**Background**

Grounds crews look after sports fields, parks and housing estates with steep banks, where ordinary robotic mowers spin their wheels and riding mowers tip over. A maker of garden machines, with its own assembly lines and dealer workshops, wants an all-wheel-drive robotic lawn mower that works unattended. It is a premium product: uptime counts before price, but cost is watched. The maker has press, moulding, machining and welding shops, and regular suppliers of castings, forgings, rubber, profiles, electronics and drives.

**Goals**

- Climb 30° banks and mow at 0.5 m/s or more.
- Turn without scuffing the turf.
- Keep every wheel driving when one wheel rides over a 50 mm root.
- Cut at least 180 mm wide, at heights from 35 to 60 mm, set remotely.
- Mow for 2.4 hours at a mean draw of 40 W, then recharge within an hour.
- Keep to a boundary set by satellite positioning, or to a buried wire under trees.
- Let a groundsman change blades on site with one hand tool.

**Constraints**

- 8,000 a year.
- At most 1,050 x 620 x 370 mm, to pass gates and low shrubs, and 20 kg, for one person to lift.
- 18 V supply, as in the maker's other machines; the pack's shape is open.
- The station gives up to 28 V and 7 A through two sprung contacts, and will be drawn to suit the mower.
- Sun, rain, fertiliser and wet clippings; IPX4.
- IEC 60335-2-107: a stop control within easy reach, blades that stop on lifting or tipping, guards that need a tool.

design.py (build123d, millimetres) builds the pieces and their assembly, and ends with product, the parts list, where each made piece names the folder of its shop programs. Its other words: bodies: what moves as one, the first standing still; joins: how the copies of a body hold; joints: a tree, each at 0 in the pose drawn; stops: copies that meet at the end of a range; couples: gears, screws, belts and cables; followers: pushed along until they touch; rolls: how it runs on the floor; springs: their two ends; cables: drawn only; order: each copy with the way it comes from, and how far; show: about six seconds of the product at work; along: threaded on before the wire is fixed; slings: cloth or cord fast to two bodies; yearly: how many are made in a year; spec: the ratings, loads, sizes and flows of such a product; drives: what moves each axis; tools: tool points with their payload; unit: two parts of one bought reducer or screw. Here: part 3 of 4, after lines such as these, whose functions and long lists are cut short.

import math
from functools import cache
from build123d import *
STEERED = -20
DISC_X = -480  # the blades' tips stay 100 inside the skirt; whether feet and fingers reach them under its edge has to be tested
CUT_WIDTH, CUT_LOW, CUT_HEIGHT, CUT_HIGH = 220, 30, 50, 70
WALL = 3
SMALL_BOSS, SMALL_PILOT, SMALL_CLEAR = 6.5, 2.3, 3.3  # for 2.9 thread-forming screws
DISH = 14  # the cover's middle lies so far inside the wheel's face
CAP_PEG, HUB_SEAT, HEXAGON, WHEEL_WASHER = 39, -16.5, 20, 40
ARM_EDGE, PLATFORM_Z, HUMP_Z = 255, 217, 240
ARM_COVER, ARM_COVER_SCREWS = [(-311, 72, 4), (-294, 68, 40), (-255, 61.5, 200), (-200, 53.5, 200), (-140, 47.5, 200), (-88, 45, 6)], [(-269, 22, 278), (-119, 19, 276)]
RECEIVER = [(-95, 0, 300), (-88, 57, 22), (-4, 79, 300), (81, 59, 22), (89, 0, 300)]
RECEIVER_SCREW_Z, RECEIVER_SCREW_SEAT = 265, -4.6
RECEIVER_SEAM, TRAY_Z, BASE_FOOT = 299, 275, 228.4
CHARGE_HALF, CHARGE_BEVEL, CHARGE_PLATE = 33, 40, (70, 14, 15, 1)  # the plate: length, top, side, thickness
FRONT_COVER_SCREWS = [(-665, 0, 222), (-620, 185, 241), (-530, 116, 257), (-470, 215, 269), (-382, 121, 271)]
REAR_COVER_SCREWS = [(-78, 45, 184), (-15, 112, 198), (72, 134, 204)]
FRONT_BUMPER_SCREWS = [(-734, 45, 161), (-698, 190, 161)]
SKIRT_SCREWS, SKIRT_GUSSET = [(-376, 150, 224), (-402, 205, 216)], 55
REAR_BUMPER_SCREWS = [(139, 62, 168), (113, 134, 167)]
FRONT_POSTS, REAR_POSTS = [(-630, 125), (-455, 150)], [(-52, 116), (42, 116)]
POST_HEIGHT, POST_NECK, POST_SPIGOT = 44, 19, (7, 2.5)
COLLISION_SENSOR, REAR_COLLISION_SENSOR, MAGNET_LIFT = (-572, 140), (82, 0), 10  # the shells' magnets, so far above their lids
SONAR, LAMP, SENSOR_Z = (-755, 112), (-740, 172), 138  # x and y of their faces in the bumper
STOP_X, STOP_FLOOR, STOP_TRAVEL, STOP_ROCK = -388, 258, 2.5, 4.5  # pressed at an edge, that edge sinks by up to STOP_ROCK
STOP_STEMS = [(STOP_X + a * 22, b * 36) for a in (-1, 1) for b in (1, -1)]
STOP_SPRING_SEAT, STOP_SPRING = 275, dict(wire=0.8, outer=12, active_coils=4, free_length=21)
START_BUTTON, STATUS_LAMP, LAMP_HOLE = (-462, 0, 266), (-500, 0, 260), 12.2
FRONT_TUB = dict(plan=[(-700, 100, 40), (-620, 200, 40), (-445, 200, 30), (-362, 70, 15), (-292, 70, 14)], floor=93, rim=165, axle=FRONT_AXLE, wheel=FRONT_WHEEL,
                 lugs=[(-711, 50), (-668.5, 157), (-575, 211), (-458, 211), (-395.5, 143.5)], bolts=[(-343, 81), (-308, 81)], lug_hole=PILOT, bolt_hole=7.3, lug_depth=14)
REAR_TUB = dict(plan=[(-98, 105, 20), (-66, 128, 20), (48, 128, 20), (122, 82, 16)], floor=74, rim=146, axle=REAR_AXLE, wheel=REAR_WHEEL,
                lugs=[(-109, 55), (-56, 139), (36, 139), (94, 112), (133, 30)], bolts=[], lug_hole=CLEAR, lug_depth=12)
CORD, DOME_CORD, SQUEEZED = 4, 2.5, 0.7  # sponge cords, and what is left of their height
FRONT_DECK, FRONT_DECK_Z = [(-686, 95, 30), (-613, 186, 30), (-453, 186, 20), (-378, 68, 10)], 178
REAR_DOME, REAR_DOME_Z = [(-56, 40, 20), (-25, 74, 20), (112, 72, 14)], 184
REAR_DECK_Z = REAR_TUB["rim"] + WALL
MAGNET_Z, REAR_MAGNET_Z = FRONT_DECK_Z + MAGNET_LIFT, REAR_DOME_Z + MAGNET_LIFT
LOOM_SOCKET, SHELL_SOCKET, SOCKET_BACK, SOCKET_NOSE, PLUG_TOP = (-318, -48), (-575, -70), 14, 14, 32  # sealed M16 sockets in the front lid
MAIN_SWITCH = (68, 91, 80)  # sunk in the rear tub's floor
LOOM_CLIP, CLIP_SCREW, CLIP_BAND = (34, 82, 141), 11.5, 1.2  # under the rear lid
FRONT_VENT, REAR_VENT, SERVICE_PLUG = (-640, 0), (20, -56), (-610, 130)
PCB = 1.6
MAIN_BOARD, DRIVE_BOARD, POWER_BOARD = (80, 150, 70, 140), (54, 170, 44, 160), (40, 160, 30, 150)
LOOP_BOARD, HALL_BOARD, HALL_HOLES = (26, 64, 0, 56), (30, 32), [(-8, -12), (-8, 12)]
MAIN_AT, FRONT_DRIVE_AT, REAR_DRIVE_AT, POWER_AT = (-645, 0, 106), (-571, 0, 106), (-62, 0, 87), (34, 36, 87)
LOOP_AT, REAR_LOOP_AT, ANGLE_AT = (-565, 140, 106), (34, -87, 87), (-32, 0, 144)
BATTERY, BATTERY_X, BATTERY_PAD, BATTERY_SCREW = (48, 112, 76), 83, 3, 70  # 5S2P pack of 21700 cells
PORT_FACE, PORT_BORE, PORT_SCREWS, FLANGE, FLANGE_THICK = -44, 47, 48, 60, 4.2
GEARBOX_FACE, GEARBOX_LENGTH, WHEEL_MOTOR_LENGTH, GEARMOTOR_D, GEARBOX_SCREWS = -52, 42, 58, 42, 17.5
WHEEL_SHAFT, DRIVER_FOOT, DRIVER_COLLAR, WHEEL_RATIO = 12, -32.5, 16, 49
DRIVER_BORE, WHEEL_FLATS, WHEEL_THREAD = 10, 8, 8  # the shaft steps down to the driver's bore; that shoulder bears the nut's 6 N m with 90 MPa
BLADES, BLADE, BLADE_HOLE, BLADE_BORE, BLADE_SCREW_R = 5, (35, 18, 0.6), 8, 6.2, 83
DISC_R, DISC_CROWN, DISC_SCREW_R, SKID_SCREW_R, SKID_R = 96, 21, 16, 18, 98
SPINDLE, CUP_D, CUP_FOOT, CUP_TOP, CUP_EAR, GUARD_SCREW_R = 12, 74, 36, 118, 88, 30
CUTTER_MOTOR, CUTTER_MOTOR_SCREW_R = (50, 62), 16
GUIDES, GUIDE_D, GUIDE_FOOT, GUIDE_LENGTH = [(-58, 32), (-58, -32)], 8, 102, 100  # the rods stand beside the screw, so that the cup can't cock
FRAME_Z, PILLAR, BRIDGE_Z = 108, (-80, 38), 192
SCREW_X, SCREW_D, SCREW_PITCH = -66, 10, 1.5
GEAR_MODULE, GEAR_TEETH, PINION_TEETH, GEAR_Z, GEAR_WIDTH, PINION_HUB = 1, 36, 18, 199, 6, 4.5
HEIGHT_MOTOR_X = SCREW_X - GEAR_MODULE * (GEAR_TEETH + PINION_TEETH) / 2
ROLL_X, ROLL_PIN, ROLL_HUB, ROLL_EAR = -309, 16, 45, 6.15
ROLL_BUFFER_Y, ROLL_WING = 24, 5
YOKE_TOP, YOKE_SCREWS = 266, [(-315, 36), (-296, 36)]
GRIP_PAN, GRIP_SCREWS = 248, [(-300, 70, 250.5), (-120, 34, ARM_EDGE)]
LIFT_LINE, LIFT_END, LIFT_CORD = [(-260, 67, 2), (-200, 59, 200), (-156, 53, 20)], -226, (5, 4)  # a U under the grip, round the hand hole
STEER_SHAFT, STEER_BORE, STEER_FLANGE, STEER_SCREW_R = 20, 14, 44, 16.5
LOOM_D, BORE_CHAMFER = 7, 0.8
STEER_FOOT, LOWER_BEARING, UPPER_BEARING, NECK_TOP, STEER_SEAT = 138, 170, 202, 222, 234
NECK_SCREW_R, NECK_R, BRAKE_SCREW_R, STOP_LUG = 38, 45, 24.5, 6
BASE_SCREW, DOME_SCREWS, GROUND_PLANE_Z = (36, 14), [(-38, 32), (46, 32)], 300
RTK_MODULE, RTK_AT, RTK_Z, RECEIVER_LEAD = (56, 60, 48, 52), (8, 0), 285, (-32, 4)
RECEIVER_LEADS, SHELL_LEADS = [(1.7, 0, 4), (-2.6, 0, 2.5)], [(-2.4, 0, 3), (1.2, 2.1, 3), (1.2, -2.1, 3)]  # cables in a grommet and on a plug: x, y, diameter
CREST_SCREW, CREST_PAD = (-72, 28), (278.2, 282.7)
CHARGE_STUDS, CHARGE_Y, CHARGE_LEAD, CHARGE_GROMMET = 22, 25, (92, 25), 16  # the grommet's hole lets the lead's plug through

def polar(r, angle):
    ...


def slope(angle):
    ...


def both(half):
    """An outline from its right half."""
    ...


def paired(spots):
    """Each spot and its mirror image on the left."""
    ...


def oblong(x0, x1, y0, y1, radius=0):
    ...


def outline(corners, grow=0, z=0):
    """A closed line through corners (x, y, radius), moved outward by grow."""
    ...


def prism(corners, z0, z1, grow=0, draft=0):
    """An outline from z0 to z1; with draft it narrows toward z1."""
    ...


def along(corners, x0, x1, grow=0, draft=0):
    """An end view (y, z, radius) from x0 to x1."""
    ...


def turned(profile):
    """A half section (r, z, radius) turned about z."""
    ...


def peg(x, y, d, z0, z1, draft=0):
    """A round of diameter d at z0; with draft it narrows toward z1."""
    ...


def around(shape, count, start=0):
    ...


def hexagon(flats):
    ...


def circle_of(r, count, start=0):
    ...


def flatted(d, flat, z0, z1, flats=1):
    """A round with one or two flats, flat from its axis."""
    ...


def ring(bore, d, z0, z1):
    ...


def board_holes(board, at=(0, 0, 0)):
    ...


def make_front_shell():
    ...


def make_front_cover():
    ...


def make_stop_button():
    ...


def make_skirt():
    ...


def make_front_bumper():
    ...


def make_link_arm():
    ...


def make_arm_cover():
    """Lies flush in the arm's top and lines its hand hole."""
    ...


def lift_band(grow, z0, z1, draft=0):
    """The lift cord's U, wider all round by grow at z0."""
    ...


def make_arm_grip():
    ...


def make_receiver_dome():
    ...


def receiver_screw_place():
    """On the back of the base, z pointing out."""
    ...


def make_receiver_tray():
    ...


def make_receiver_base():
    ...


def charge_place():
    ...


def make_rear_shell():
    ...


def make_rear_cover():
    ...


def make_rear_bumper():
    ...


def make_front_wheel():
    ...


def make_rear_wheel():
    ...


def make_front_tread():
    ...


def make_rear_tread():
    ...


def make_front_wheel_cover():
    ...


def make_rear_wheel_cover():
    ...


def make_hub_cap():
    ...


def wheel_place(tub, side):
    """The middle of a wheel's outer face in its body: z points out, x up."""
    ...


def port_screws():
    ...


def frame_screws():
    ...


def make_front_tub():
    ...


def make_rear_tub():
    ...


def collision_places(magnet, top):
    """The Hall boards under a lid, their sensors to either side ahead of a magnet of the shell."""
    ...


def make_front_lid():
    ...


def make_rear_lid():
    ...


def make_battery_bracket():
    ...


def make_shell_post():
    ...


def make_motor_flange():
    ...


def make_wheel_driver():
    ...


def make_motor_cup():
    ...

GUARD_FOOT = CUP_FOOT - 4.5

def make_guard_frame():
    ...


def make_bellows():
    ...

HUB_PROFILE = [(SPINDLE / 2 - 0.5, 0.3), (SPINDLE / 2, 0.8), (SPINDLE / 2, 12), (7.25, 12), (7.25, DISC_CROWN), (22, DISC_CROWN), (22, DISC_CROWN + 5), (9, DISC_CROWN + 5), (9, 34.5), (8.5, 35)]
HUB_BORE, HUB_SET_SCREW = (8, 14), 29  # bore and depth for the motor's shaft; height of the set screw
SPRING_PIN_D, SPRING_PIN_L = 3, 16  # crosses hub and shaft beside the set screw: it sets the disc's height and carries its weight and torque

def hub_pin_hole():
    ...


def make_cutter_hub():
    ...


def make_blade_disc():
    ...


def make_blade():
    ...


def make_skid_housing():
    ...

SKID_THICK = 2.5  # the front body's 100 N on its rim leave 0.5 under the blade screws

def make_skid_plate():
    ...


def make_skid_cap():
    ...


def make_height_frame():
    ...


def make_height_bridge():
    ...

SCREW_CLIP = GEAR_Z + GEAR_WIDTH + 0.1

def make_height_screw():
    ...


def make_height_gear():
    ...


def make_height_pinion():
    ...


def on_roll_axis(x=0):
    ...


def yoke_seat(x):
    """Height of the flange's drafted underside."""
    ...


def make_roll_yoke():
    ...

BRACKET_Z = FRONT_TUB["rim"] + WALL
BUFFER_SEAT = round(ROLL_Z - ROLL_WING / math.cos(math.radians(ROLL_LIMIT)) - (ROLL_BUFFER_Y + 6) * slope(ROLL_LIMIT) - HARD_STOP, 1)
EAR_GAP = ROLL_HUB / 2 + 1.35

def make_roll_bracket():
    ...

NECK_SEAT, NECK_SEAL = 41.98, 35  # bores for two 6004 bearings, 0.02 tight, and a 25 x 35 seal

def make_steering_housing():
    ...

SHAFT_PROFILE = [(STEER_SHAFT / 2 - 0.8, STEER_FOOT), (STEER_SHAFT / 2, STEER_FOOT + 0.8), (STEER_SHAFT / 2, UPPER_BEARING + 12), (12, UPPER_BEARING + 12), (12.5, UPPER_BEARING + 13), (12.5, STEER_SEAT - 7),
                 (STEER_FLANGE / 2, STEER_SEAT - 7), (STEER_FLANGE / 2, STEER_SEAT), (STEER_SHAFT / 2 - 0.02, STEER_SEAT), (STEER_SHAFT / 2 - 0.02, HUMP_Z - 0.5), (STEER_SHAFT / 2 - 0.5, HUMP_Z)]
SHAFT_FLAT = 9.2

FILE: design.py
@cache
def make_steering_shaft():
    with BuildPart() as shaft:
        add(turned([(STEER_BORE / 2, STEER_FOOT + BORE_CHAMFER), (STEER_BORE / 2 + BORE_CHAMFER, STEER_FOOT), *SHAFT_PROFILE, (STEER_BORE / 2, HUMP_Z)]))
        add(prism(oblong(-12, 12, SHAFT_FLAT, 12), STEER_FOOT, LOWER_BEARING - 2), mode=Mode.SUBTRACT)  # keys the brake's hub
        add([peg(x, y, 5, STEER_SEAT - 7, STEER_SEAT) for x, y in circle_of(STEER_SCREW_R, 4, 45)], mode=Mode.SUBTRACT)
    return shaft.part


SPACER_LENGTH, INNER_SPACER, OUTER_SPACER = UPPER_BEARING - LOWER_BEARING - 12, (20.2, 25), (37, 41.9)


@cache
def make_inner_spacer():
    with BuildPart() as spacer:
        add(ring(*INNER_SPACER, 0, SPACER_LENGTH))
    return spacer.part


@cache
def make_outer_spacer():
    with BuildPart() as spacer:
        add(ring(*OUTER_SPACER, 0, SPACER_LENGTH))
    return spacer.part


# ---- Sheet pieces and boards ----

CHARGE_BEND = 1.5


@cache
def make_charging_plate():
    """Lies on the block's edge: the bend's corner is the x axis."""
    long, top, side, thick = CHARGE_PLATE
    tip, out = polar(side, -CHARGE_BEVEL), polar(thick, 90 - CHARGE_BEVEL)
    section = [(-top, 0), (0, 0, CHARGE_BEND), tip, (tip[0] + out[0], tip[1] + out[1]), (thick * slope(CHARGE_BEVEL / 2), thick, CHARGE_BEND + thick), (-top, thick)]
    with BuildPart() as plate:
        add(along(section, -long / 2, long / 2))
        add([peg(x, CHARGE_Y - CHARGE_HALF, 4, 0, thick) for x in (-CHARGE_STUDS, CHARGE_STUDS)], mode=Mode.SUBTRACT)
    return plate.part


GROUND_PLANE, GROUND_THICK = (124, 100, 20), 0.8
GROUND_HOLES = [(x, y, SMALL_CLEAR) for x, y in paired(DOME_SCREWS)] + [(0, 0, 6)]


@cache
def make_ground_plane():
    with BuildPart() as plane:
        with BuildSketch():
            RectangleRounded(*GROUND_PLANE)
            for x, y, d in GROUND_HOLES:
                with Locations((x, y)):
                    Circle(d / 2, mode=Mode.SUBTRACT)
        extrude(amount=GROUND_THICK)
    return plane.part


def bare_board(size, holes):
    with BuildPart() as board:
        with BuildSketch():
            Rectangle(*size[:2])
            with Locations(holes):
                Circle(1.6, mode=Mode.SUBTRACT)
        extrude(amount=PCB)
    return board.part


@cache
def make_main_board():
    return bare_board(MAIN_BOARD, board_holes(MAIN_BOARD))


@cache
def make_drive_board():
    return bare_board(DRIVE_BOARD, board_holes(DRIVE_BOARD))


@cache
def make_power_board():
    return bare_board(POWER_BOARD, board_holes(POWER_BOARD))


@cache
def make_loop_board():
    return bare_board(LOOP_BOARD, board_holes(LOOP_BOARD))


@cache
def make_hall_board():
    return bare_board(HALL_BOARD, HALL_HOLES)


# ---- Springs and bought parts ----

@cache
def make_stop_spring():
    with BuildPart() as spring:
        add(ring(STOP_SPRING["outer"] - 2 * STOP_SPRING["wire"], STOP_SPRING["outer"], 0, STOP_SPRING_SEAT - STOP_FLOOR))
    return spring.part


def revolved(profile, *holes):
    """A round part from its half section, less its holes."""
    with BuildPart() as part:
        add(turned(profile))
        if holes:
            add(holes, mode=Mode.SUBTRACT)
    return part.part


def shank(d, length, point=0.12, taper=0.12):
    return [(0, -length), (d / 2 - point * d, -length), (d / 2, taper * d - length)]


@cache
def cap_screw(d, length):
    head, key = {3: (5.5, 2.5), 4: (7, 3), 5: (8.5, 4)}[d]
    return revolved([*shank(d, length), (d / 2, 0), (head / 2, 0), (head / 2, 0.9 * d), (head / 2 - 0.1 * d, d), (0, d)], prism(hexagon(key), 0.45 * d, d))


@cache
def button_screw(d, length):
    head, key = 1.9 * d, {3: 2, 4: 2.5, 5: 3}[d]
    return revolved([*shank(d, length), (d / 2, 0), (head / 2, 0), (head / 2, 0.08 * d), (0.8 * d, 0.3 * d), (0.38 * d, 0.55 * d), (0, 0.55 * d)], prism(hexagon(key), 0.2 * d, d))


@cache
def countersunk_screw(d, length):
    return revolved([*shank(d, length), (d / 2, -0.62 * d), (1.12 * d, 0), (0, 0)], prism(hexagon(2.5), -0.45 * d, 0))


@cache
def set_screw(d, length):
    return revolved([*shank(d, length), (d / 2, 0), (0, 0)], prism(hexagon(d / 2), -d / 2, 0))


@cache
def tapping_screw(d, length, flange=0):
    star = [polar(d * (0.3 if k % 2 else 0.45), 30 * k) for k in range(12)]
    foot = [(flange / 2, 0), (flange / 2, 0.2 * d), (0.95 * d, 0.24 * d)] if flange else [(0.95 * d, 0)]
    return revolved([*shank(d, length, 0.4, 0.8), (d / 2, 0), *foot, (0.95 * d, 0.48 * d), (0.62 * d, 0.83 * d), (0, 0.83 * d)], prism(star, 0.4 * d, d))


@cache
def shoulder_screw(d, length, thread, thread_length, head, head_height, key):
    top = length + head_height
    return revolved([*shank(thread, thread_length), (thread / 2, 0), (d / 2, 0), (d / 2, length), (head / 2, length), (head / 2, top - 0.04 * head), (0.46 * head, top), (0, top)], prism(hexagon(key), top - 0.65 * head_height, top))


@cache
def nut(d, flats, height, collar=0):
    r = flats / math.sqrt(3)
    with BuildPart() as part:
        add(prism(hexagon(flats), 0, height))
        add(turned([(d / 2, 0), (flats / 2 - 0.1, 0), (r + 0.1, 0.07 * flats), (r + 0.1, height - 0.07 * flats), (flats / 2 - 0.1, height), (d / 2, height)]), mode=Mode.INTERSECT)
        if collar:
            add(turned([(d / 2, height), (0.47 * flats, height), (0.4 * flats, height + collar), (d / 2, height + collar)]))
    return part.part


@cache
def slotted_nut(d, outside, height):
    return revolved(oblong(d / 2, outside / 2, 0, height), *around(prism(oblong(outside / 2 - (outside - d) / 5, outside, -d / 10, d / 10), 0, height), 4))


@cache
def washer(bore, d, thick):
    return revolved(oblong(bore / 2, d / 2, 0, thick))


@cache
def pin(d, length):
    return revolved([(0, 0), (0.45 * d, 0), (d / 2, 0.05 * d), (d / 2, length - 0.05 * d), (0.45 * d, length), (0, length)])


@cache
def insert(d, length):
    return revolved(oblong(d / 2, d / 2 + 0.5, -length, 0))


@cache
def e_clip(groove, d, thick):
    return revolved(oblong(groove / 2, d / 2, 0, thick), prism(both([(0, 0.42 * groove), (d, 0.42 * groove)]), 0, thick))


@cache
def inner_ring(bore, d, width):
    return washer(bore, bore + 0.32 * (d - bore), width)


@cache
def outer_ring(bore, d, width):
    seal, land = bore / 2 + 0.16 * (d - bore) + 0.05, d / 2 - 0.16 * (d - bore)
    return revolved([(seal, 0.3), (land, 0.3), (land, 0), (d / 2, 0), (d / 2, width), (land, width), (land, width - 0.3), (seal, width - 0.3)])


@cache
def o_ring(bore, cord):
    with BuildPart() as part:
        Torus((bore + cord) / 2, cord / 2)
    return part.part


@cache
def shaft_seal(d, outside, width):
    """The air side lies on z = 0."""
    r, room = d / 2, (outside - d) / 2
    return revolved([(r + a * room, b * width) for a, b in ((0.3, 0), (0.93, 0), (1, 0.1), (1, 1), (0.74, 1), (0.72, 0.28), (0.42, 0.28), (0.48, 0.9), (0.32, 0.95), (0, 0.72), (0.28, 0.28))])


@cache
def flanged_bush(bore, d, length, flange):
    return revolved([(bore / 2, 1 - length), (d / 2 - 0.5, 1 - length), (d / 2 + 0.02, 1.8 - length), (d / 2 + 0.02, 0), (flange / 2, 0), (flange / 2, 1), (bore / 2, 1)])


def ways_for(leads, z0, z1):
    return [peg(x, y, d + 0.1, z0, z1) for x, y, d in leads]


@cache
def grommet(hole, panel, *leads):
    """Its neck is squeezed in the panel's hole, and it closes round its cables (x, y, diameter)."""
    r, neck = hole / 2, hole / 2 + 0.25
    return revolved([(0, -panel - 2), (r - 0.3, -panel - 2), (r + 0.8, -panel - 0.4), (r + 0.8, -panel), (neck, -panel), (neck, 0), (r + 2, 0), (r + 2, 2, 0.8), (0, 2)], *ways_for(leads, -panel - 2, 2))


@cache
def shaft_insert(way, mouth):
    """A bung in the steering shaft's bore, whose way opens by mouth at its face."""
    r = STEER_BORE / 2
    return revolved([(way / 2, -8), (r - 0.5, -8), (r + 0.55, -6.5), (r + 0.55, 0), (r + 2, 0), (r + 2, 1), (way / 2 + mouth, 1), (way / 2, -2)])


@cache
def cord_seal(corners, grow, d):
    path = outline(both(corners), grow)
    with BuildPart() as cord:
        with BuildSketch(Plane(path @ 0, z_dir=path % 0)):
            Circle(d / 2)
        sweep(path=path)
    return cord.part


@cache
def make_lid_socket():
    with BuildPart() as socket:
        add(turned([(0, -SOCKET_BACK), (6.5, -SOCKET_BACK), (6.5, -8), (7.4, -8), (8, -7.3), (8, SOCKET_NOSE - 0.5), (7.5, SOCKET_NOSE), (6, SOCKET_NOSE), (6, 6), (0, 6)]))
        add(prism(hexagon(19), 0, 4))
    return socket.part


@cache
def make_lid_plug():
    foot = SOCKET_NOSE - 8
    return revolved([(0, foot + 1), (5.9, foot + 1), (5.9, SOCKET_NOSE), (8, SOCKET_NOSE), (8, foot), (9.5, foot), (9.5, foot + 12, 1), (7, foot + 12), (6, PLUG_TOP, 1), (0, PLUG_TOP)])


SPRING_PIN_WALL, SPRING_PIN_CHAMFER, SPRING_PIN_SLOT = 0.6, 0.6, 0.36

@cache
def make_spring_pin():
    with BuildPart() as pin:
        with Locations((0, 0, -SPRING_PIN_L / 2)):
            Cylinder(SPRING_PIN_D / 2, SPRING_PIN_L)
            chamfer(pin.edges().filter_by(GeomType.CIRCLE), SPRING_PIN_CHAMFER, 0.5 * SPRING_PIN_WALL)
            Cylinder(SPRING_PIN_D / 2 - SPRING_PIN_WALL, SPRING_PIN_L, mode=Mode.SUBTRACT)
        with Locations((0, -SPRING_PIN_D / 2, -SPRING_PIN_L / 2)):
            Box(SPRING_PIN_SLOT, SPRING_PIN_D, SPRING_PIN_L, mode=Mode.SUBTRACT)
    return pin.part


@cache
def make_loom_clip():
    """Its lower leg lies on z = 0, the cable runs along y."""
    r, end = LOOM_D / 2 + CLIP_BAND, CLIP_SCREW + 5
    with BuildPart() as clip:
        with BuildSketch(Plane.XZ):
            with Locations((0, r)):
                Circle(r)
            Rectangle(end, 2 * CLIP_BAND, align=Align.MIN)
            with Locations((0, r)):
                Circle(LOOM_D / 2, mode=Mode.SUBTRACT)
        extrude(amount=5, both=True)
        add(peg(CLIP_SCREW, 0, 4.4, 0, 2 * CLIP_BAND), mode=Mode.SUBTRACT)
    return clip.part


@cache
def make_rubber_buffer():
    return revolved([*shank(4, 6), (2, 0), (6, 0), (6, 10), (0, 10)])


@cache
def make_ring_terminal():
    with BuildPart() as terminal:
        add(ring(4.3, 8.5, 0, 0.8))
        add([prism(oblong(3, 10, -2, 2), 0, 0.8), Pos(8, 0, 2.2) * Rot(0, 90, 0) * peg(0, 0, 4.6, 0, 9)])
    return terminal.part


GEARBOX_BACK = GEARBOX_FACE - GEARBOX_LENGTH
MOTOR_BACK, WHEEL_BEARING, SHAFT_END = GEARBOX_BACK - WHEEL_MOTOR_LENGTH, DRIVER_FOOT - 15, -2.5


@cache
def make_wheel_gearbox():
    r, face, back = GEARMOTOR_D / 2, GEARBOX_FACE, GEARBOX_BACK
    return revolved([(5, back), (r, back), (r, face), (11.95, face), (11.95, WHEEL_BEARING), (10, WHEEL_BEARING), (10, face), (6.05, face), (6.05, face - 8), (15, face - 8), (15, back + 3), (5, back + 3)],
                    *[peg(x, y, 3, face, face - 7) for x, y in circle_of(GEARBOX_SCREWS, 4, 45)])


@cache
def make_wheel_shaft():
    r, carrier, back = WHEEL_SHAFT / 2, GEARBOX_FACE - 8.1, GEARBOX_BACK + 3.1
    flats = [prism(oblong(-r, r, side * WHEEL_FLATS / 2, side * r * 2), DRIVER_FOOT, 0) for side in (-1, 1)]
    stub, end = DRIVER_BORE / 2, WHEEL_THREAD / 2
    seat = r + 0.002  # k5, for the bearing
    return revolved([(0, back + 10), (4.5, back + 10), (4.5, back), (14.8, back), (14.8, carrier), (seat, carrier), (seat, WHEEL_BEARING + 6), (r, WHEEL_BEARING + 6.5), (r, DRIVER_FOOT),
                     (stub, DRIVER_FOOT), (stub, HUB_SEAT - 1.5), (end, HUB_SEAT - 0.5), (end, SHAFT_END - 1), (end - 1, SHAFT_END), (0, SHAFT_END)], *flats)


@cache
def make_wheel_stator():
    r, front, back = GEARMOTOR_D / 2, GEARBOX_BACK, MOTOR_BACK
    return revolved([(0, back), (r - 2, back), (r, back + 2), (r, front), (2.55, front), (2.55, front - 8), (11, front - 8), (11, back + 12), (2.55, back + 12), (2.55, back + 4), (0, back + 4)])


@cache
def make_wheel_rotor():
    front, back = GEARBOX_BACK, MOTOR_BACK
    return revolved([(0, back + 5), (2.5, back + 5), (2.5, back + 12.1), (10.6, back + 12.1), (10.6, front - 8.1), (2.5, front - 8.1), (2.5, front + 2), (4, front + 2), (4, front + 12), (0, front + 12)])


MOTOR_SEAT = CUP_FOOT + WALL
MOTOR_TOP, MOTOR_FLAT = MOTOR_SEAT + CUTTER_MOTOR[1], 3.5


@cache
def make_cutter_stator():
    r, seat, top = CUTTER_MOTOR[0] / 2, MOTOR_SEAT, MOTOR_TOP
    return revolved([(4.05, CUP_FOOT), (11, CUP_FOOT), (11, seat), (r, seat), (r, top - 2), (r - 2, top), (0, top), (0, top - 4), (4.05, top - 4), (4.05, top - 12), (13, top - 12), (13, seat + 10), (4.05, seat + 10)],
                    *[peg(x, y, 4, seat, seat + 8) for x, y in circle_of(CUTTER_MOTOR_SCREW_R, 4, 45)])


@cache
def make_cutter_rotor():
    seat, top, end = MOTOR_SEAT, MOTOR_TOP, HUB_PROFILE[-1][1] - HUB_BORE[1] + 1
    return revolved([(0, end), (3.5, end), (4, end + 0.5), (4, seat + 10.1), (12.6, seat + 10.1), (12.6, top - 12.1), (4, top - 12.1), (4, top - 5), (0, top - 5)], prism(oblong(-5, 5, MOTOR_FLAT, 5), end, end + 12), hub_pin_hole())


HEIGHT_MOTOR = (25, 60)


@cache
def make_height_motor():
    r, length = HEIGHT_MOTOR[0] / 2, HEIGHT_MOTOR[1]
    return revolved([(0, -length), (r - 1, -length), (r - 1, 9 - length), (r, 9 - length), (r, 0), (3.5, 0), (3.5, 2.5), (2.03, 2.5), (2.03, -8), (5, -8), (5, -12), (0, -12)], *[peg(0, y, 3, 0, -6) for y in (-8.5, 8.5)])


@cache
def make_height_motor_shaft():
    top = GEAR_Z + GEAR_WIDTH - BRIDGE_Z
    return revolved([(0, -11.9), (4.9, -11.9), (4.9, -8.1), (2, -8.1), (2, top), (0, top)], prism(oblong(-3, 3, 1.5, 3), top - GEAR_WIDTH, top))


BRAKE_FACE, BRAKE_HUB, ENCODER_RING, SHAFT_NUT = LOWER_BEARING - 16, LOWER_BEARING - 20, 4, 6
BRAKE_D = 60  # it holds against one rear wheel at its rated torque, 4.9 N m, and slips before that wheel's peak


@cache
def make_brake_magnet():
    top = LOWER_BEARING
    return revolved([(13.1, BRAKE_FACE), (BRAKE_D / 2, BRAKE_FACE), (BRAKE_D / 2, top), (16, top), (16, top - 1), (13.1, top - 1)],
                    *[peg(x, y, 3.4, top - 4, top) + peg(x, y, 6.5, BRAKE_FACE, top - 4) for x, y in circle_of(BRAKE_SCREW_R, 3)])


@cache
def make_brake_armature():
    top = LOWER_BEARING
    slot = ring(2 * BRAKE_SCREW_R - 6.5, 2 * BRAKE_SCREW_R + 6.5, BRAKE_HUB, BRAKE_FACE) & prism(both([(0, 0), polar(BRAKE_D, 30)]), BRAKE_HUB, BRAKE_FACE)  # between the poles; the screws pass here
    return revolved([(0, BRAKE_HUB), (BRAKE_D / 2, BRAKE_HUB), (BRAKE_D / 2, BRAKE_FACE), (13, BRAKE_FACE), (13, top), (0, top)],
                    flatted(STEER_SHAFT + 0.04, SHAFT_FLAT + 0.03, BRAKE_HUB, top - 3), peg(0, 0, STEER_SHAFT + 0.04, top - 3, top), *around(slot, 3))


@cache
def make_battery():
    long, wide, high = BATTERY
    with BuildPart() as pack:
        with BuildSketch():
            RectangleRounded(long, wide, 5)
        extrude(amount=high)
        chamfer(pack.edges().group_by(Axis.Z)[-1], 1.5)
    return pack.part


@cache
def block(long, wide, high, corner):
    with BuildPart() as part:
        with BuildSketch():
            RectangleRounded(long, wide, corner)
        extrude(amount=high)
    return part.part


@cache
def make_rtk_module():
    with BuildPart() as module:
        add(bare_board(RTK_MODULE, board_holes(RTK_MODULE)))
        add([prism(oblong(-6, 16, -14, 14, 1), PCB, PCB + 3), prism(oblong(-27, -21, -14, 14), PCB, PCB + 6)])  # screened receiver, sockets
    return module.part


@cache
def make_lift_cord():
    with BuildPart() as cord:
        add(lift_band(0, -LIFT_CORD[1], 0))
    return cord.part


PANEL_DEPTH = 18


@cache
def make_switch_body():
    return revolved([(0, -PANEL_DEPTH), (7, -PANEL_DEPTH), (7, -12), (8, -12), (8, 0), (9, 0), (9, 1.2), (8.2, 2), (6.05, 2), (6.05, -1), (6.6, -1), (6.6, -3 - STOP_TRAVEL), (0, -3 - STOP_TRAVEL)])


@cache
def make_switch_plunger():
    return revolved([(0, -3), (6.5, -3), (6.5, -1), (6, -1), (6, 5, 0.5), (0, 5)])


@cache
def panel_unit(d, face):
    """A lamp or transducer in a threaded barrel, with its face so far proud."""
    return revolved([(0, -PANEL_DEPTH), (d / 2 - 1, -PANEL_DEPTH), (d / 2 - 1, -12), (d / 2, -12), (d / 2, 0), (d / 2 + 1.5, 0), (d / 2 + 1.5, 1), (d / 2 - 1, face, 3), (0, face)])


# ---- Places ----

REAR, HEIGHT = Rot(0, 0, STEERED), Pos(DISC_X, 0, 0) * Rot(0, 0, 180)  # the height drive stands behind the disc
CUTTER = HEIGHT * Pos(0, 0, CUT_HEIGHT)
UP = Rot(180, 0, 0)  # for a screw that points up
WHEELS = [frame * wheel_place(tub, side) for frame, tub in ((Pos(), FRONT_TUB), (REAR, REAR_TUB)) for side in (-1, 1)]
BLADE_PLACES = [CUTTER * Rot(0, 0, 360 * k / BLADES) * Pos(BLADE_SCREW_R, 0) for k in range(BLADES)]
PINION_PLACE = HEIGHT * Pos(HEIGHT_MOTOR_X, 0) * Rot(0, 0, 180 / PINION_TEETH)
LOOP_PLACES = [*[Pos(*p) for p in paired([LOOP_AT])], REAR * Pos(*REAR_LOOP_AT) * Rot(0, 0, 180)]
REAR_HALL_PLACE, = collision_places(REAR_COLLISION_SENSOR, REAR_DOME_Z)
HALL_PLACES = [*collision_places(COLLISION_SENSOR, FRONT_DECK_Z), REAR * Pos(*ANGLE_AT), REAR * REAR_HALL_PLACE]
SOCKETS = [Pos(*LOOM_SOCKET, BRACKET_Z + 1), Pos(*SHELL_SOCKET, FRONT_DECK_Z + 1)]  # each on its flat seal
SWITCHES = [Pos(STOP_X, 0, STOP_FLOOR), Pos(*START_BUTTON), REAR * Pos(*MAIN_SWITCH) * UP]
POST_PLACES = [frame * Pos(x, y, deck) for frame, posts, deck in ((Pos(), FRONT_POSTS, FRONT_DECK_Z), (REAR, REAR_POSTS, REAR_DECK_Z)) for x, y in paired(posts)]
CLIP_PLACE = REAR * Pos(*LOOM_CLIP) * UP
SONARS, LAMPS = ([Pos(x, y, SENSOR_Z) * Rot(0, -90, 0) for x, y in paired([spot])] for spot in (SONAR, LAMP))
PLATES = [REAR * charge_place() * Rot(0, 0, turn) * Pos(0, CHARGE_HALF) for turn in (0, 180)]
STUDS = [REAR * charge_place() * Pos(x, y) for x in (-CHARGE_STUDS, CHARGE_STUDS) for y in (CHARGE_Y, -CHARGE_Y)]
BATTERY_Z = REAR_TUB["floor"] + WALL + BATTERY_PAD
FRONT_SEAT, REAR_SEAT = (tub["rim"] - tub["lug_depth"] for tub in (FRONT_TUB, REAR_TUB))
ROLL_END = EAR_GAP + ROLL_EAR


def at(spots, z=0, frame=Pos(), turn=Pos()):
    """Places at spots (x, y) or (x, y, z), raised by z."""
    return [frame * Pos(p[0], p[1], z + sum(p[2:3])) * turn for p in spots]


def board_screws(board, place, frame=Pos()):
    return at(board_holes(board, place), place[2] + PCB, frame)


if __name__ == "__main__":
    assembly = Compound(children=[
        Pos() * make_front_tub(),  # Front tub-1
        Pos() * make_front_lid(),  # Front lid-1
        Pos(0, 0, FRONT_TUB["rim"] - SQUEEZED * CORD / 2) * cord_seal(tuple(FRONT_TUB["plan"]), 2.5, CORD),  # Front tub seal-1
        REAR * make_rear_tub(),  # Rear tub-1
        REAR * make_rear_lid(),  # Rear lid-1
        REAR * Pos(0, 0, REAR_TUB["rim"] - SQUEEZED * CORD / 2) * cord_seal(tuple(REAR_TUB["plan"]), 2.5, CORD),  # Rear tub seal-1
        *[p * tapping_screw(4.2, 16) for p in at(paired(FRONT_TUB["lugs"]), FRONT_TUB["rim"] + WALL)],  # Lid screw
        *[p * tapping_screw(4.2, 25) for p in at(paired(REAR_TUB["lugs"]), REAR_SEAT, REAR, UP)],  # Rear tub screw
        *[p * block(14, 14, 0.3, 5) for p in (Pos(*FRONT_VENT, FRONT_DECK_Z), REAR * Pos(*REAR_VENT, REAR_DOME_Z))],  # Vent filter
        Pos(*SERVICE_PLUG, FRONT_TUB["floor"]) * UP * grommet(16, WALL),  # Service plug-1
        *[p * Pos(0, 0, -1.1) * washer(16, 20, 1.2) for p in SOCKETS],  # Gland seal
        SOCKETS[0] * make_lid_socket(),  # Loom socket-1
        SOCKETS[1] * make_lid_socket(),  # Shell socket-1
        SOCKETS[0] * make_lid_plug(),  # Loom plug-1
        SOCKETS[1] * make_lid_plug(),  # Shell plug-1
        *[p * Pos(0, 0, -1 - WALL - 2.8) * nut(16, 19, 2.8) for p in SOCKETS],  # Gland nut
        *[p * grommet(CHARGE_GROMMET, WALL, (0, 0, 2.5)) for p in at(paired([CHARGE_LEAD]), REAR_DOME_Z, REAR)],  # Grommet
        CLIP_PLACE * make_loom_clip(),  # Loom clip-1
        CLIP_PLACE * Pos(CLIP_SCREW, 0, 2 * CLIP_BAND) * tapping_screw(4.2, 13),  # Clip screw-1
        SWITCHES[2] * make_switch_body(),  # Main switch-1
        SWITCHES[2] * make_switch_plunger(),  # Main button-1

        Pos(*MAIN_AT) * make_main_board(),  # Main board-1
        *[p * make_drive_board() for p in (Pos(*FRONT_DRIVE_AT), REAR * Pos(*REAR_DRIVE_AT))],  # Drive board
        REAR * Pos(*POWER_AT) * make_power_board(),  # Power board-1
        *[p * make_loop_board() for p in LOOP_PLACES],  # Loop board
        *[p * make_hall_board() for p in HALL_PLACES],  # Hall board
        *[p * tapping_screw(2.9, 9.5) for board, place in ((MAIN_BOARD, MAIN_AT), (DRIVE_BOARD, FRONT_DRIVE_AT), *[(LOOP_BOARD, q) for q in paired([LOOP_AT])]) for p in board_screws(board, place)],  # Front board screw
        *[p * tapping_screw(2.9, 9.5) for board, place in ((DRIVE_BOARD, REAR_DRIVE_AT), (POWER_BOARD, POWER_AT), (LOOP_BOARD, REAR_LOOP_AT)) for p in board_screws(board, place, REAR)],  # Rear board screw
        *[p * tapping_screw(2.9, 9.5) for place in HALL_PLACES for p in at(HALL_HOLES, 0, place, UP)],  # Hall board screw
        REAR * Pos(BATTERY_X, 0, BATTERY_Z - BATTERY_PAD) * block(40, 100, 1.4 * BATTERY_PAD, 4),  # Battery pad-1
        REAR * Pos(BATTERY_X, 0, BATTERY_Z) * make_battery(),  # Battery-1
        REAR * make_battery_bracket(),  # Battery bracket-1
        *[p * tapping_screw(4.2, 13) for p in at(paired([(BATTERY_X, BATTERY_SCREW)]), BATTERY_Z + 13, REAR)],  # Battery screw

        *[w * make_wheel_stator() for w in WHEELS],  # Wheel stator
        *[w * make_wheel_rotor() for w in WHEELS],  # Wheel rotor
        *[w * make_wheel_gearbox() for w in WHEELS],  # Wheel gearbox
        *[w * make_wheel_shaft() for w in WHEELS],  # Wheel shaft
        *[w * make_motor_flange() for w in WHEELS],  # Motor flange
        *[w * Pos(0, 0, WHEEL_BEARING) * outer_ring(12, 24, 6) for w in WHEELS],  # Wheel bearing 2RS outer ring
        *[w * Pos(0, 0, WHEEL_BEARING) * inner_ring(12, 24, 6) for w in WHEELS],  # Wheel bearing 2RS inner ring
        *[w * Pos(0, 0, DRIVER_FOOT - 1.5) * UP * shaft_seal(12, 22, 7) for w in WHEELS],  # Wheel seal
        *[w * Pos(0, 0, PORT_FACE + 0.78) * o_ring(48, 2) for w in WHEELS],  # Flange O-ring
        *[p * washer(3.2, 6, 0.5) for w in WHEELS for p in at(circle_of(GEARBOX_SCREWS, 4, 45), GEARBOX_FACE + WALL, w)],  # Gearbox screw seal
        *[p * cap_screw(3, 8) for w in WHEELS for p in at(circle_of(GEARBOX_SCREWS, 4, 45), GEARBOX_FACE + WALL + 0.5, w)],  # Gearbox screw
        *[p * tapping_screw(4.2, 16) for w in WHEELS for p in at(port_screws(), PORT_FACE + FLANGE_THICK, w)],  # Flange screw
        *[w * make_wheel_driver() for w in WHEELS],  # Wheel driver
        *[w * make_front_wheel() for w in WHEELS[:2]],  # Front wheel
        *[w * make_front_tread() for w in WHEELS[:2]],  # Front tread
        *[w * make_front_wheel_cover() for w in WHEELS[:2]],  # Front wheel cover
        *[w * make_rear_wheel() for w in WHEELS[2:]],  # Rear wheel
        *[w * make_rear_tread() for w in WHEELS[2:]],  # Rear tread
        *[w * make_rear_wheel_cover() for w in WHEELS[2:]],  # Rear wheel cover
        *[w * Pos(0, 0, 2 - DISH) * washer(WHEEL_THREAD + 0.4, WHEEL_WASHER, 2) for w in WHEELS],  # Wheel washer
        *[w * Pos(0, 0, 4 - DISH) * nut(WHEEL_THREAD, 13, 4) for w in WHEELS],  # Wheel nut
        *[w * make_hub_cap() for w in WHEELS],  # Hub cap

        HEIGHT * make_height_frame(),  # Height frame-1
        *[p * tapping_screw(4.2, 13) for p in at(frame_screws(), FRAME_Z + WALL)],  # Frame screw
        *[p * pin(GUIDE_D, GUIDE_LENGTH) for p in at(GUIDES, GUIDE_FOOT, HEIGHT)],  # Guide rod
        HEIGHT * make_height_bridge(),  # Height bridge-1
        *[p * tapping_screw(4.2, 13) for p in at(paired([PILLAR]), BRIDGE_Z + WALL, HEIGHT)],  # Bridge screw
        HEIGHT * Pos(SCREW_X, 0) * make_height_screw(),  # Height screw-1
        HEIGHT * Pos(SCREW_X, 0, GEAR_Z) * make_height_gear(),  # Height gear-1
        HEIGHT * Pos(SCREW_X, 0, SCREW_CLIP) * Rot(0, 0, 180) * e_clip(6, 12, 0.7),  # Gear clip-1
        HEIGHT * Pos(HEIGHT_MOTOR_X, 0, BRIDGE_Z) * make_height_motor(),  # Height motor-1
        PINION_PLACE * Pos(0, 0, BRIDGE_Z) * make_height_motor_shaft(),  # Height motor shaft-1
        PINION_PLACE * Pos(0, 0, GEAR_Z) * make_height_pinion(),  # Height pinion-1
        PINION_PLACE * Pos(0, 0, GEAR_Z + PINION_HUB) * washer(4, 9.5, 0.3),  # Pinion clip-1
        *[p * cap_screw(3, 8) for p in at(paired([(HEIGHT_MOTOR_X, 8.5)]), BRIDGE_Z + WALL, HEIGHT)],  # Height motor screw

        CUTTER * make_motor_cup(),  # Motor cup-1
        CUTTER * Pos(SCREW_X, 0, CUP_TOP) * insert(SCREW_D, 12),  # Height nut-1
        CUTTER * make_bellows(),  # Bellows-1
        CUTTER * make_guard_frame(),  # Guard frame-1
        *[p * tapping_screw(2.9, 13) for p in at(circle_of(GUARD_SCREW_R, 3), GUARD_FOOT, CUTTER, UP)],  # Guard screw
        CUTTER * Pos(0, 0, MOTOR_SEAT - 0.75) * o_ring(42, 2),  # Motor O-ring-1
        CUTTER * make_cutter_stator(),  # Cutter stator-1
        CUTTER * make_cutter_rotor(),  # Cutter rotor-1
        *[p * button_screw(4, 10) for p in at(circle_of(CUTTER_MOTOR_SCREW_R, 4, 45), CUP_FOOT, CUTTER, UP)],  # Cutter motor screw
        CUTTER * make_cutter_hub(),  # Cutter hub-1
        CUTTER * Pos(0, MOTOR_FLAT + 5, HUB_SET_SCREW) * Rot(-90, 0, 0) * set_screw(4, 5),  # Hub set screw-1
        CUTTER * Pos(SPRING_PIN_L / 2, 0, HUB_SET_SCREW) * Rot(0, 90, 0) * make_spring_pin(),  # Hub pin-1
        CUTTER * make_blade_disc(),  # Blade disc-1
        *[p * countersunk_screw(4, 10) for p in at(circle_of(DISC_SCREW_R, 3), DISC_CROWN - 3.88, CUTTER, UP)],  # Disc screw
        *[p * Pos(0, 0, 1) * UP * insert(4, 8) for p in BLADE_PLACES],  # Blade insert
        *[p * make_blade() for p in BLADE_PLACES],  # Blade
        *[p * Pos(0, 0, 1) * UP * shoulder_screw(6, 1, 4, 7, 11, 2.4, 3) for p in BLADE_PLACES],  # Blade screw
        CUTTER * make_skid_housing(),  # Skid housing-1
        *[CUTTER * Pos(0, 0, z) * outer_ring(12, 21, 5) for z in (0, 7)],  # Skid bearing 2RS outer ring
        *[CUTTER * Pos(0, 0, z) * inner_ring(12, 21, 5) for z in (0, 7)],  # Skid bearing 2RS inner ring
        CUTTER * Pos(0, 0, 5) * washer(12.1, 15, 2),  # Skid spacer-1
        CUTTER * Pos(0, 0, -1) * washer(5.3, 15, 1),  # Spindle washer-1
        CUTTER * Pos(0, 0, -1) * UP * button_screw(5, 10),  # Spindle screw with thread lock-1
        CUTTER * Pos(0, 0, -4 - SKID_THICK) * make_skid_plate(),  # Skid plate-1
        CUTTER * make_skid_cap(),  # Skid cap-1
        CUTTER * Pos(0, 0, -2.5) * o_ring(18, 1.5),  # Skid O-ring-1
        *[p * tapping_screw(2.9, 13) for p in at(circle_of(SKID_SCREW_R, 3), -6 - SKID_THICK, CUTTER, UP)],  # Skid screw

        Pos() * make_roll_bracket(),  # Roll bracket-1
        *[p * washer(5.4, 7, BRACKET_Z - FRONT_SEAT) for p in at(paired(FRONT_TUB["bolts"]), FRONT_SEAT)],  # Bracket sleeve
        *[p * washer(5.3, 10, 1) for p in at(paired(FRONT_TUB["bolts"]), FRONT_SEAT - 1)],  # Bracket washer
        *[p * cap_screw(5, 25) for p in at(paired(FRONT_TUB["bolts"]), FRONT_SEAT - 1, turn=UP)],  # Bracket screw
        *[p * make_rubber_buffer() for p in at(paired([(ROLL_X, ROLL_BUFFER_Y)]), BUFFER_SEAT)],  # Roll buffer
        on_roll_axis(-ROLL_END) * shoulder_screw(ROLL_PIN, 2 * ROLL_END, 12, 18, 24, 10, 8),  # Roll pin-1
        on_roll_axis(-ROLL_END) * UP * washer(13, 24, 2.5),  # Roll washer-1
        on_roll_axis(-ROLL_END - 2.5) * UP * nut(12, 18, 10.8, 3.6),  # Roll nut-1
        Pos() * make_roll_yoke(),  # Roll yoke-1
        *[on_roll_axis() * turn * Pos(0, 0, ROLL_HUB / 2) * flanged_bush(ROLL_PIN, 18, 17, 24) for turn in (Pos(), UP)],  # Roll bush
        *[Pos(x, y, yoke_seat(x)) * UP * cap_screw(5, 16) for x, y in paired(YOKE_SCREWS)],  # Yoke screw
        Pos() * make_link_arm(),  # Link arm-1
        Pos() * make_arm_cover(),  # Arm cover-1
        *[p * tapping_screw(2.9, 9.5) for p in at(paired(ARM_COVER_SCREWS), -2.5, turn=UP)],  # Arm cover screw
        Pos() * make_arm_grip(),  # Arm grip-1
        Pos(0, 0, ARM_EDGE) * make_lift_cord(),  # Lift cord-1
        *[p * button_screw(3, 8) for p in at(paired(GRIP_SCREWS), -2.5, turn=UP)],  # Grip screw

        REAR * make_steering_housing(),  # Steering housing-1
        Pos(0, 0, REAR_DOME_Z - 0.75) * o_ring(60, 2),  # Neck O-ring-1
        *[p * tapping_screw(4.2, 16) for p in at(circle_of(NECK_SCREW_R, 4, 45), REAR_DOME_Z + 4, REAR)],  # Neck screw
        Pos() * make_steering_shaft(),  # Steering shaft-1
        *[Pos(0, 0, z) * outer_ring(20, 42, 12) for z in (LOWER_BEARING, UPPER_BEARING)],  # Steering bearing 2RS outer ring
        *[Pos(0, 0, z) * inner_ring(20, 42, 12) for z in (LOWER_BEARING, UPPER_BEARING)],  # Steering bearing 2RS inner ring
        Pos(0, 0, LOWER_BEARING + 12) * make_outer_spacer(),  # Outer spacer-1
        Pos(0, 0, LOWER_BEARING + 12) * make_inner_spacer(),  # Inner spacer-1
        Pos(0, 0, NECK_TOP) * UP * shaft_seal(25, NECK_SEAL, 7),  # Steering seal-1
        REAR * make_brake_magnet(),  # Brake magnet-1
        Pos() * make_brake_armature(),  # Brake armature-1
        *[p * cap_screw(3, 10) for p in at(circle_of(BRAKE_SCREW_R, 3), LOWER_BEARING - 4, REAR, UP)],  # Brake screw
        Pos(0, 0, BRAKE_HUB - ENCODER_RING) * washer(STEER_SHAFT + 0.04, 30, ENCODER_RING),  # Encoder ring-1
        Pos(0, 0, BRAKE_HUB - ENCODER_RING - SHAFT_NUT) * slotted_nut(STEER_SHAFT, 32, SHAFT_NUT),  # Shaft nut-1
        *[p * cap_screw(5, 12) for p in at(circle_of(STEER_SCREW_R, 4, 45), HUMP_Z)],  # Arm screw
        Pos(0, 0, HUMP_Z) * shaft_insert(LOOM_D + 0.1, 0.5),  # Shaft plug-1
        Pos(0, 0, STEER_FOOT) * UP * shaft_insert(LOOM_D + 3, 2),  # Shaft bush-1

        Pos() * make_receiver_base(),  # Receiver base-1
        *[p * cap_screw(5, 12) for p in at(paired([BASE_SCREW]), HUMP_Z + 2.5)],  # Base screw
        Pos() * make_receiver_tray(),  # Receiver tray-1
        receiver_screw_place() * Pos(0, 0, RECEIVER_SCREW_SEAT) * tapping_screw(4.2, 16, 10.5),  # Receiver screw-1
        *[p * tapping_screw(4.2, 16) for p in at(paired([CREST_SCREW]), CREST_PAD[0], turn=UP)],  # Crest screw
        Pos(*RECEIVER_LEAD, TRAY_Z + 2.5) * grommet(12, 2.5, *RECEIVER_LEADS),  # Receiver grommet-1
        Pos(*RTK_AT, RTK_Z) * make_rtk_module(),  # RTK module-1
        *[p * tapping_screw(2.9, 9.5) for p in board_screws(RTK_MODULE, (*RTK_AT, RTK_Z))],  # Module screw
        Pos(0, 0, GROUND_PLANE_Z) * make_ground_plane(),  # Ground plane-1
        Pos(0, 0, GROUND_PLANE_Z + GROUND_THICK) * block(50, 50, 12, 6),  # Antenna-1
        Pos(0, 0, RECEIVER_SEAM - SQUEEZED * DOME_CORD / 2) * cord_seal(tuple(RECEIVER), -4.1, DOME_CORD),  # Dome seal-1
        Pos() * make_receiver_dome(),  # Receiver dome-1
        *[p * washer(3.2, 6, 0.5) for p in at(paired(DOME_SCREWS), GROUND_PLANE_Z - 3)],  # Dome screw seal
        *[p * tapping_screw(2.9, 13) for p in at(paired(DOME_SCREWS), GROUND_PLANE_Z - 3, turn=UP)],  # Dome screw

        *[p * make_shell_post() for p in POST_PLACES],  # Shell post
        *[p * Pos(0, 0, POST_SPIGOT[1]) * washer(4.3, 12, 1) for p in POST_PLACES],  # Post washer
        *[p * Pos(0, 0, POST_SPIGOT[1] + 1) * tapping_screw(4.2, 13) for p in POST_PLACES],  # Post screw
        Pos() * make_front_shell(),  # Front shell-1
        Pos() * make_front_cover(),  # Front cover-1
        *[p * tapping_screw(2.9, 9.5) for p in at(paired(FRONT_COVER_SCREWS), -2.5, turn=UP)],  # Front cover screw
        Pos() * make_front_bumper(),  # Front bumper-1
        *[p * tapping_screw(4.2, 16) for p in at(paired(FRONT_BUMPER_SCREWS), -WALL, turn=UP)],  # Front bumper screw
        Pos() * make_skirt(),  # Skirt-1
        *[p * tapping_screw(4.2, 16) for p in at(paired(SKIRT_SCREWS), -WALL, turn=UP)],  # Skirt screw
        *[p * pin(10, 5) for p in at(paired([COLLISION_SENSOR]), MAGNET_Z) + at([REAR_COLLISION_SENSOR], REAR_MAGNET_Z, REAR)],  # Collision magnet
        Pos() * make_stop_button(),  # Stop button-1
        *[p * make_stop_spring() for p in at(STOP_STEMS, STOP_FLOOR)],  # Stop spring
        *[p * washer(3.2, 9, 0.8) for p in at(STOP_STEMS, STOP_FLOOR - 10.8)],  # Stop washer
        *[p * tapping_screw(2.9, 9.5) for p in at(STOP_STEMS, STOP_FLOOR - 10.8, turn=UP)],  # Stop screw
        SWITCHES[0] * make_switch_body(),  # Stop switch-1
        SWITCHES[0] * make_switch_plunger(),  # Stop plunger-1
        SWITCHES[1] * make_switch_body(),  # Start switch-1
        SWITCHES[1] * make_switch_plunger(),  # Start button-1
        Pos(*STATUS_LAMP) * panel_unit(12, 4),  # Status lamp-1
        Pos(*STATUS_LAMP) * Pos(0, 0, -5.5) * slotted_nut(12, 16, 3),  # Lamp nut-1
        *[p * panel_unit(16, 1.5) for p in SONARS],  # Ultrasonic sensor
        *[p * panel_unit(16, 3) for p in LAMPS],  # Safety lamp
        *[p * Pos(0, 0, -panel - 3) * slotted_nut(16, 20, 3) for p, panel in zip([*SWITCHES, *SONARS, *LAMPS], (WALL, 2.5, *[WALL] * 5))],  # Panel nut

        REAR * make_rear_shell(),  # Rear shell-1
        REAR * make_rear_cover(),  # Rear cover-1
        *[p * tapping_screw(2.9, 9.5) for p in at(paired(REAR_COVER_SCREWS), -2.5, REAR, UP)],  # Rear cover screw
        REAR * make_rear_bumper(),  # Rear bumper-1
        *[p * tapping_screw(4.2, 16) for p in at(paired(REAR_BUMPER_SCREWS), -WALL, REAR, UP)],  # Rear bumper screw
        *[p * make_charging_plate() for p in PLATES],  # Charging plate
        *[p * Pos(0, 0, CHARGE_PLATE[3]) * UP * pin(4, 12) for p in STUDS],  # Plate stud
        *[p * Pos(0, 0, -WALL - 3.2) * nut(4, 7, 3.2) for p in STUDS],  # Plate nut
        *[p * Pos(0, 0, -WALL - 3.2) * Rot(0, 180, 0) * make_ring_terminal() for p in STUDS[2:]],  # Ring terminal
        *[p * Pos(0, 0, -WALL - 7.2) * nut(4, 7, 3.2) for p in STUDS[2:]],  # Terminal nut
    ])


# ---- Product ----

GREY, BLACK, ORANGE, LIGHT = "#4c4d4f plastic", "#1c1c1e plastic", "#ff7a21 plastic", "#b4b5b7 plastic"
STEEL, RUBBER, GREEN = "stainless steel", "black rubber", "green plastic"
MADE = [
    ("ASA", GREY, ["Front shell", "Skirt", "Rear shell", "Rear bumper", "Hub cap", "Receiver dome"]),
    ("TPU", "#3c3d3f plastic", ["Front bumper"]),
    ("ASA", "#414244 plastic", ["Stop button", "Arm grip", "Arm cover", "Receiver tray"]),
    ("ASA", ORANGE, ["Front cover", "Rear cover"]),
    ("ASA", LIGHT, ["Front wheel cover", "Rear wheel cover"]),
    ("ASA", BLACK, ["Front tub", "Front lid", "Rear tub", "Rear lid", "Receiver base"]),
    ("PP-GF30", "#2b2c2e plastic", ["Front wheel", "Rear wheel"]),
    ("TPE", "#232426 plastic", ["Front tread", "Rear tread"]),
    ("PA6-GF30", BLACK, ["Battery bracket", "Motor flange", "Motor cup", "Guard frame", "Blade disc", "Skid housing", "Skid cap", "Height frame", "Height bridge"]),
    ("acetal (POM)", "white plastic", ["Height gear", "Height pinion"]),
    ("rubber EPDM", RUBBER, ["Bellows", "Shell post"]),
    ("aluminium A380", "#a9abad paint", ["Link arm"]),
    ("aluminium A380", "aluminium", ["Roll yoke"]),
    ("aluminium A380", "black paint", ["Steering housing", "Roll bracket"]),
    ("aluminium 6061-T6", "aluminium", ["Cutter hub", "Inner spacer", "Outer spacer"]),
    ("aluminium 5052-H32", "aluminium", ["Skid plate", "Ground plane"]),
    ("stainless steel 303", STEEL, ["Steering shaft", "Height screw"]),
    ("stainless steel 304", STEEL, ["Charging plate", "Stop spring"]),
    ("sintered stainless steel", STEEL, ["Wheel driver"]),
    ("spring steel", "steel", ["Blade"]),
    ("FR4", GREEN, ["Main board", "Drive board", "Power board", "Loop board", "Hall board"]),
]

# The machine screws and the wheel nuts carry a thread-locking patch
STANDARD = {
    "TAPPING 2.9x9.5": ["Front board screw", "Rear board screw", "Hall board screw", "Arm cover screw", "Module screw", "Front cover screw", "Rear cover screw", "Stop screw"],
    "TAPPING 2.9x13": ["Guard screw", "Dome screw", "Skid screw"],
    "TAPPING 4.2x13": ["Battery screw", "Frame screw", "Bridge screw", "Post screw", "Clip screw"],
    "TAPPING 4.2x16": ["Lid screw", "Flange screw", "Neck screw", "Front bumper screw", "Rear bumper screw", "Skirt screw", "Crest screw"],
    "TAPPING 4.2x25": ["Rear tub screw"],
    "ISO4762 M3x8": ["Gearbox screw", "Height motor screw"], "ISO4762 M3x10": ["Brake screw"],
    "ISO4762 M5x12": ["Arm screw", "Base screw"], "ISO4762 M5x16": ["Yoke screw"], "ISO4762 M5x25": ["Bracket screw"],
    "ISO7380 M3x8": ["Grip screw"], "ISO7380 M4x10": ["Cutter motor screw"], "ISO7380 M5x10": ["Spindle screw with thread lock"], "ISO10642 M4x10": ["Disc screw"], "ISO4026 M4x5": ["Hub set screw"],
    "ISO4035 M8": ["Wheel nut"], "ISO7040 M12": ["Roll nut"], "ISO4032 M4": ["Plate nut", "Terminal nut"], "ISO7089 M5": ["Bracket washer"], "ISO7089 M12": ["Roll washer"], "DIN6799 6": ["Gear clip"],
    "INSERT M4x8": ["Blade insert"], "INSERT M10x12": ["Height nut"], "STUD M4x12": ["Plate stud"], "ISO2338 8x100": ["Guide rod"], "MAGNET 10x5": ["Collision magnet"],
    "BEARING 6901": ["Wheel bearing 2RS outer ring", "Wheel bearing 2RS inner ring"], "BEARING 6801": ["Skid bearing 2RS outer ring", "Skid bearing 2RS inner ring"],
    "BEARING 6004": ["Steering bearing 2RS outer ring", "Steering bearing 2RS inner ring"],
    "ORING 48x2": ["Flange O-ring"], "ORING 42x2": ["Motor O-ring"], "ORING 60x2": ["Neck O-ring"], "ORING 18x1.5": ["Skid O-ring"],
}


def thread(d, pitch, z0, z1, male=True, spot=(0, 0)):
    return {"male": male, "d": d, "pitch": pitch, "from": [*spot, z0], "to": [*spot, z1]}


def unit(name, material, finish, grams, *threads):
    return {"bought": name, "material": material, "finish": finish, "grams": grams, **({"threads": list(threads)} if threads else {})}


GEARMOTOR = f"brushless planetary gear motor 42 mm, 18 V 20 W, two-stage gearbox {WHEEL_RATIO}:1, 3 N m, Hall sensors"
CUTTER_UNIT, HEIGHT_UNIT = "brushless motor 50 mm, 18 V 40 W, 2500 rpm, Hall sensors, sealed bearings, cross-drilled shaft", "gear motor 25 mm, 18 V 2 W, 160 rpm, 0.1 N m, encoder"
BRAKE = f"permanent-magnet brake {BRAKE_D} mm, 18 V 11 W, 6 N m, bore 20"
STOP_UNIT, START_UNIT, MAIN_UNIT = (f"sealed push switch 16 mm, {action}, 2 A, IP67, short potted body, with lead and plug"
                                    for action in ("momentary, two opening contacts", "momentary, one closing contact", "latching, one closing contact"))
BARREL, COUPLING = thread(16, 1, 0, -12), (16, 0.75, SOCKET_NOSE, SOCKET_NOSE - 8)
LID_POLES = {"Loom": "2 poles of 20 A and 4 of 2 A", "Shell": "12 poles of 2 A"}
UNITS = {
    "Wheel stator": unit(GEARMOTOR, "steel", "zinc steel", 300), "Wheel rotor": unit(GEARMOTOR, "steel", "steel", 100),
    "Wheel gearbox": unit(GEARMOTOR, "steel", "zinc steel", 240, *[thread(3, 0.5, GEARBOX_FACE, GEARBOX_FACE - 7, False, p) for p in circle_of(GEARBOX_SCREWS, 4, 45)]),
    "Wheel shaft": unit(GEARMOTOR, "hardened shaft steel", "steel", 150, thread(WHEEL_THREAD, 1.25, SHAFT_END, HUB_SEAT - 0.5)),
    "Cutter stator": unit(CUTTER_UNIT, "steel", "zinc steel", 390, *[thread(4, 0.7, MOTOR_SEAT, MOTOR_SEAT + 8, False, p) for p in circle_of(CUTTER_MOTOR_SCREW_R, 4, 45)]),
    "Cutter rotor": unit(CUTTER_UNIT, "steel", "steel", 160),
    "Height motor": unit(HEIGHT_UNIT, "steel", "zinc steel", 95, *[thread(3, 0.5, 0, -6, False, (0, y)) for y in (-8.5, 8.5)]), "Height motor shaft": unit(HEIGHT_UNIT, "steel", "steel", 5),
    "Brake magnet": unit(BRAKE, "steel", "zinc steel", 250), "Brake armature": unit(BRAKE, "steel", "steel", 95),
    "Encoder ring": unit("magnetic encoder ring 30 x 20 x 4, two poles, on a steel hub", "steel", "blackened steel", 11),
    "Shaft nut": unit("slotted lock nut KM4, M20x1, with locking insert", "steel", "steel", 19, thread(STEER_SHAFT, 1, 0, SHAFT_NUT, False)),
    "Wheel seal": unit("rotary shaft seal 12 x 22 x 7, type A, nbr", "rubber NBR", RUBBER, 4), "Steering seal": unit("rotary shaft seal 25 x 35 x 7, type A, nbr", "rubber NBR", RUBBER, 7),
    "Wheel washer": unit("mudguard washer 8.4 x 40 x 2, stainless, outside h12", "stainless steel 304", STEEL, 19),
    "Spindle washer": unit("large washer ISO7093 M5, 15 x 1, stainless", "stainless steel 304", STEEL, 1.2), "Stop washer": unit("large washer ISO7093 M3, 9 x 0.8, stainless", "stainless steel 304", STEEL, 0.3),
    "Post washer": unit("large washer ISO7093 M4, 12 x 1, stainless", "stainless steel 304", STEEL, 0.8), "Pinion clip": unit("push-on retaining clip for a 4 mm shaft, 9.5 x 0.3", "spring steel", "blackened steel", 0.1),
    **dict.fromkeys(("Gearbox screw seal", "Dome screw seal"), unit("nylon sealing washer DIN 433 M3, 3.2 x 6 x 0.5", "PA6", "white plastic", 0.01)),
    "Skid spacer": unit("spacer ring 12 x 15 x 2", "steel", "steel", 1), "Bracket sleeve": unit("compression limiter 5.4 x 7 x 17", "steel", "zinc steel", 2),
    "Blade screw": unit("mower blade shoulder screw 6 x 1, M4, hardened", "steel", "zinc steel", 2.5, thread(4, 0.7, 0, -7)),
    "Receiver screw": unit("flange-head tapping screw 4.2 x 16, stainless", "stainless steel 304", STEEL, 2, thread(4.2, -1.4, 0, -16)),
    "Roll pin": unit("shoulder screw 16 x 60, M12, ISO 7379, 12.9", "steel", "zinc steel", 140, thread(12, 1.75, 0, -18)),
    "Roll bush": unit("flanged plain bush 16 x 18 x 17, flange 24, plastic", "filled pa6 with solid lubricant", "dark grey plastic", 1.6),
    "Roll buffer": unit("rubber bump stop 12 x 10, M4 stud", "rubber", RUBBER, 3, thread(4, 0.7, 0, -6)),
    **{name: unit(f"sealing cord {d} mm, closed-cell EPDM foam, glued to a ring", "foam", RUBBER, grams) for name, d, grams in (("Front tub seal", CORD, 9), ("Rear tub seal", CORD, 6), ("Dome seal", DOME_CORD, 1.5))},
    "Vent filter": unit("self-adhesive vent membrane 14 mm, on polyester fleece", "PET", "white plastic", 0.1), "Service plug": unit("rubber blanking plug for a 16 mm hole, 3 mm panel", "rubber EPDM", RUBBER, 2),
    "Grommet": unit("slit rubber grommet for a 16 mm hole, one way 2.5, 3 mm panel", "rubber EPDM", RUBBER, 2),
    "Receiver grommet": unit("slit rubber grommet for a 12 mm hole, two ways 4 and 2.5, 2.5 mm panel", "rubber EPDM", RUBBER, 1),
    "Shaft plug": unit("slit rubber sealing insert for a 14 mm bore, one way 7", "rubber EPDM", RUBBER, 1.2),
    "Shaft bush": unit("slit rubber cable bush for a 14 mm bore, 10 inside, bell mouth", "rubber EPDM", RUBBER, 0.9),
    "Loom clip": unit("nylon P-clip 7 mm, 10 wide, M4, black", "PA6", BLACK, 0.7),
    "Hub pin": unit("slotted spring pin ISO 8752 3 x 16, heavy duty, 6.32 kN", "spring steel", "oiled spring steel", 0.528),
    **{f"{name} socket": unit(f"sealed panel socket M16x1.5, keyed, {poles}, IP67, with leads and plugs", "PA6", BLACK, 14, thread(16, 1.5, 0, -8), thread(*COUPLING)) for name, poles in LID_POLES.items()},
    **{f"{name} plug": unit(f"moulded-on cable plug M16 with coupling ring, keyed, {poles}, IP67", "PA6", BLACK, 12, thread(*COUPLING, False)) for name, poles in LID_POLES.items()},
    "Gland seal": unit("flat sealing ring 16 x 20 x 1.2 for an M16 gland, nbr", "rubber NBR", RUBBER, 0.2),
    "Gland nut": unit("hex lock nut M16x1.5, 19 across flats, 2.8 high", "brass", "nickel", 2.5, thread(16, 1.5, 0, 2.8, False)),
    "Battery": unit("lithium-ion battery pack 18 V 8 Ah 144 Wh, 5S2P, with protection board, thermistor and keyed plug", "ABS", "blue plastic", 900),
    "Battery pad": unit("self-adhesive foam pad 40 x 100 x 4.2", "foam", RUBBER, 3),
    "RTK module": unit("RTK satellite receiver module 56 x 60, 18 V 1 W, with CAN, a switch input, Bluetooth and cellular radios", "FR4", GREEN, 30),
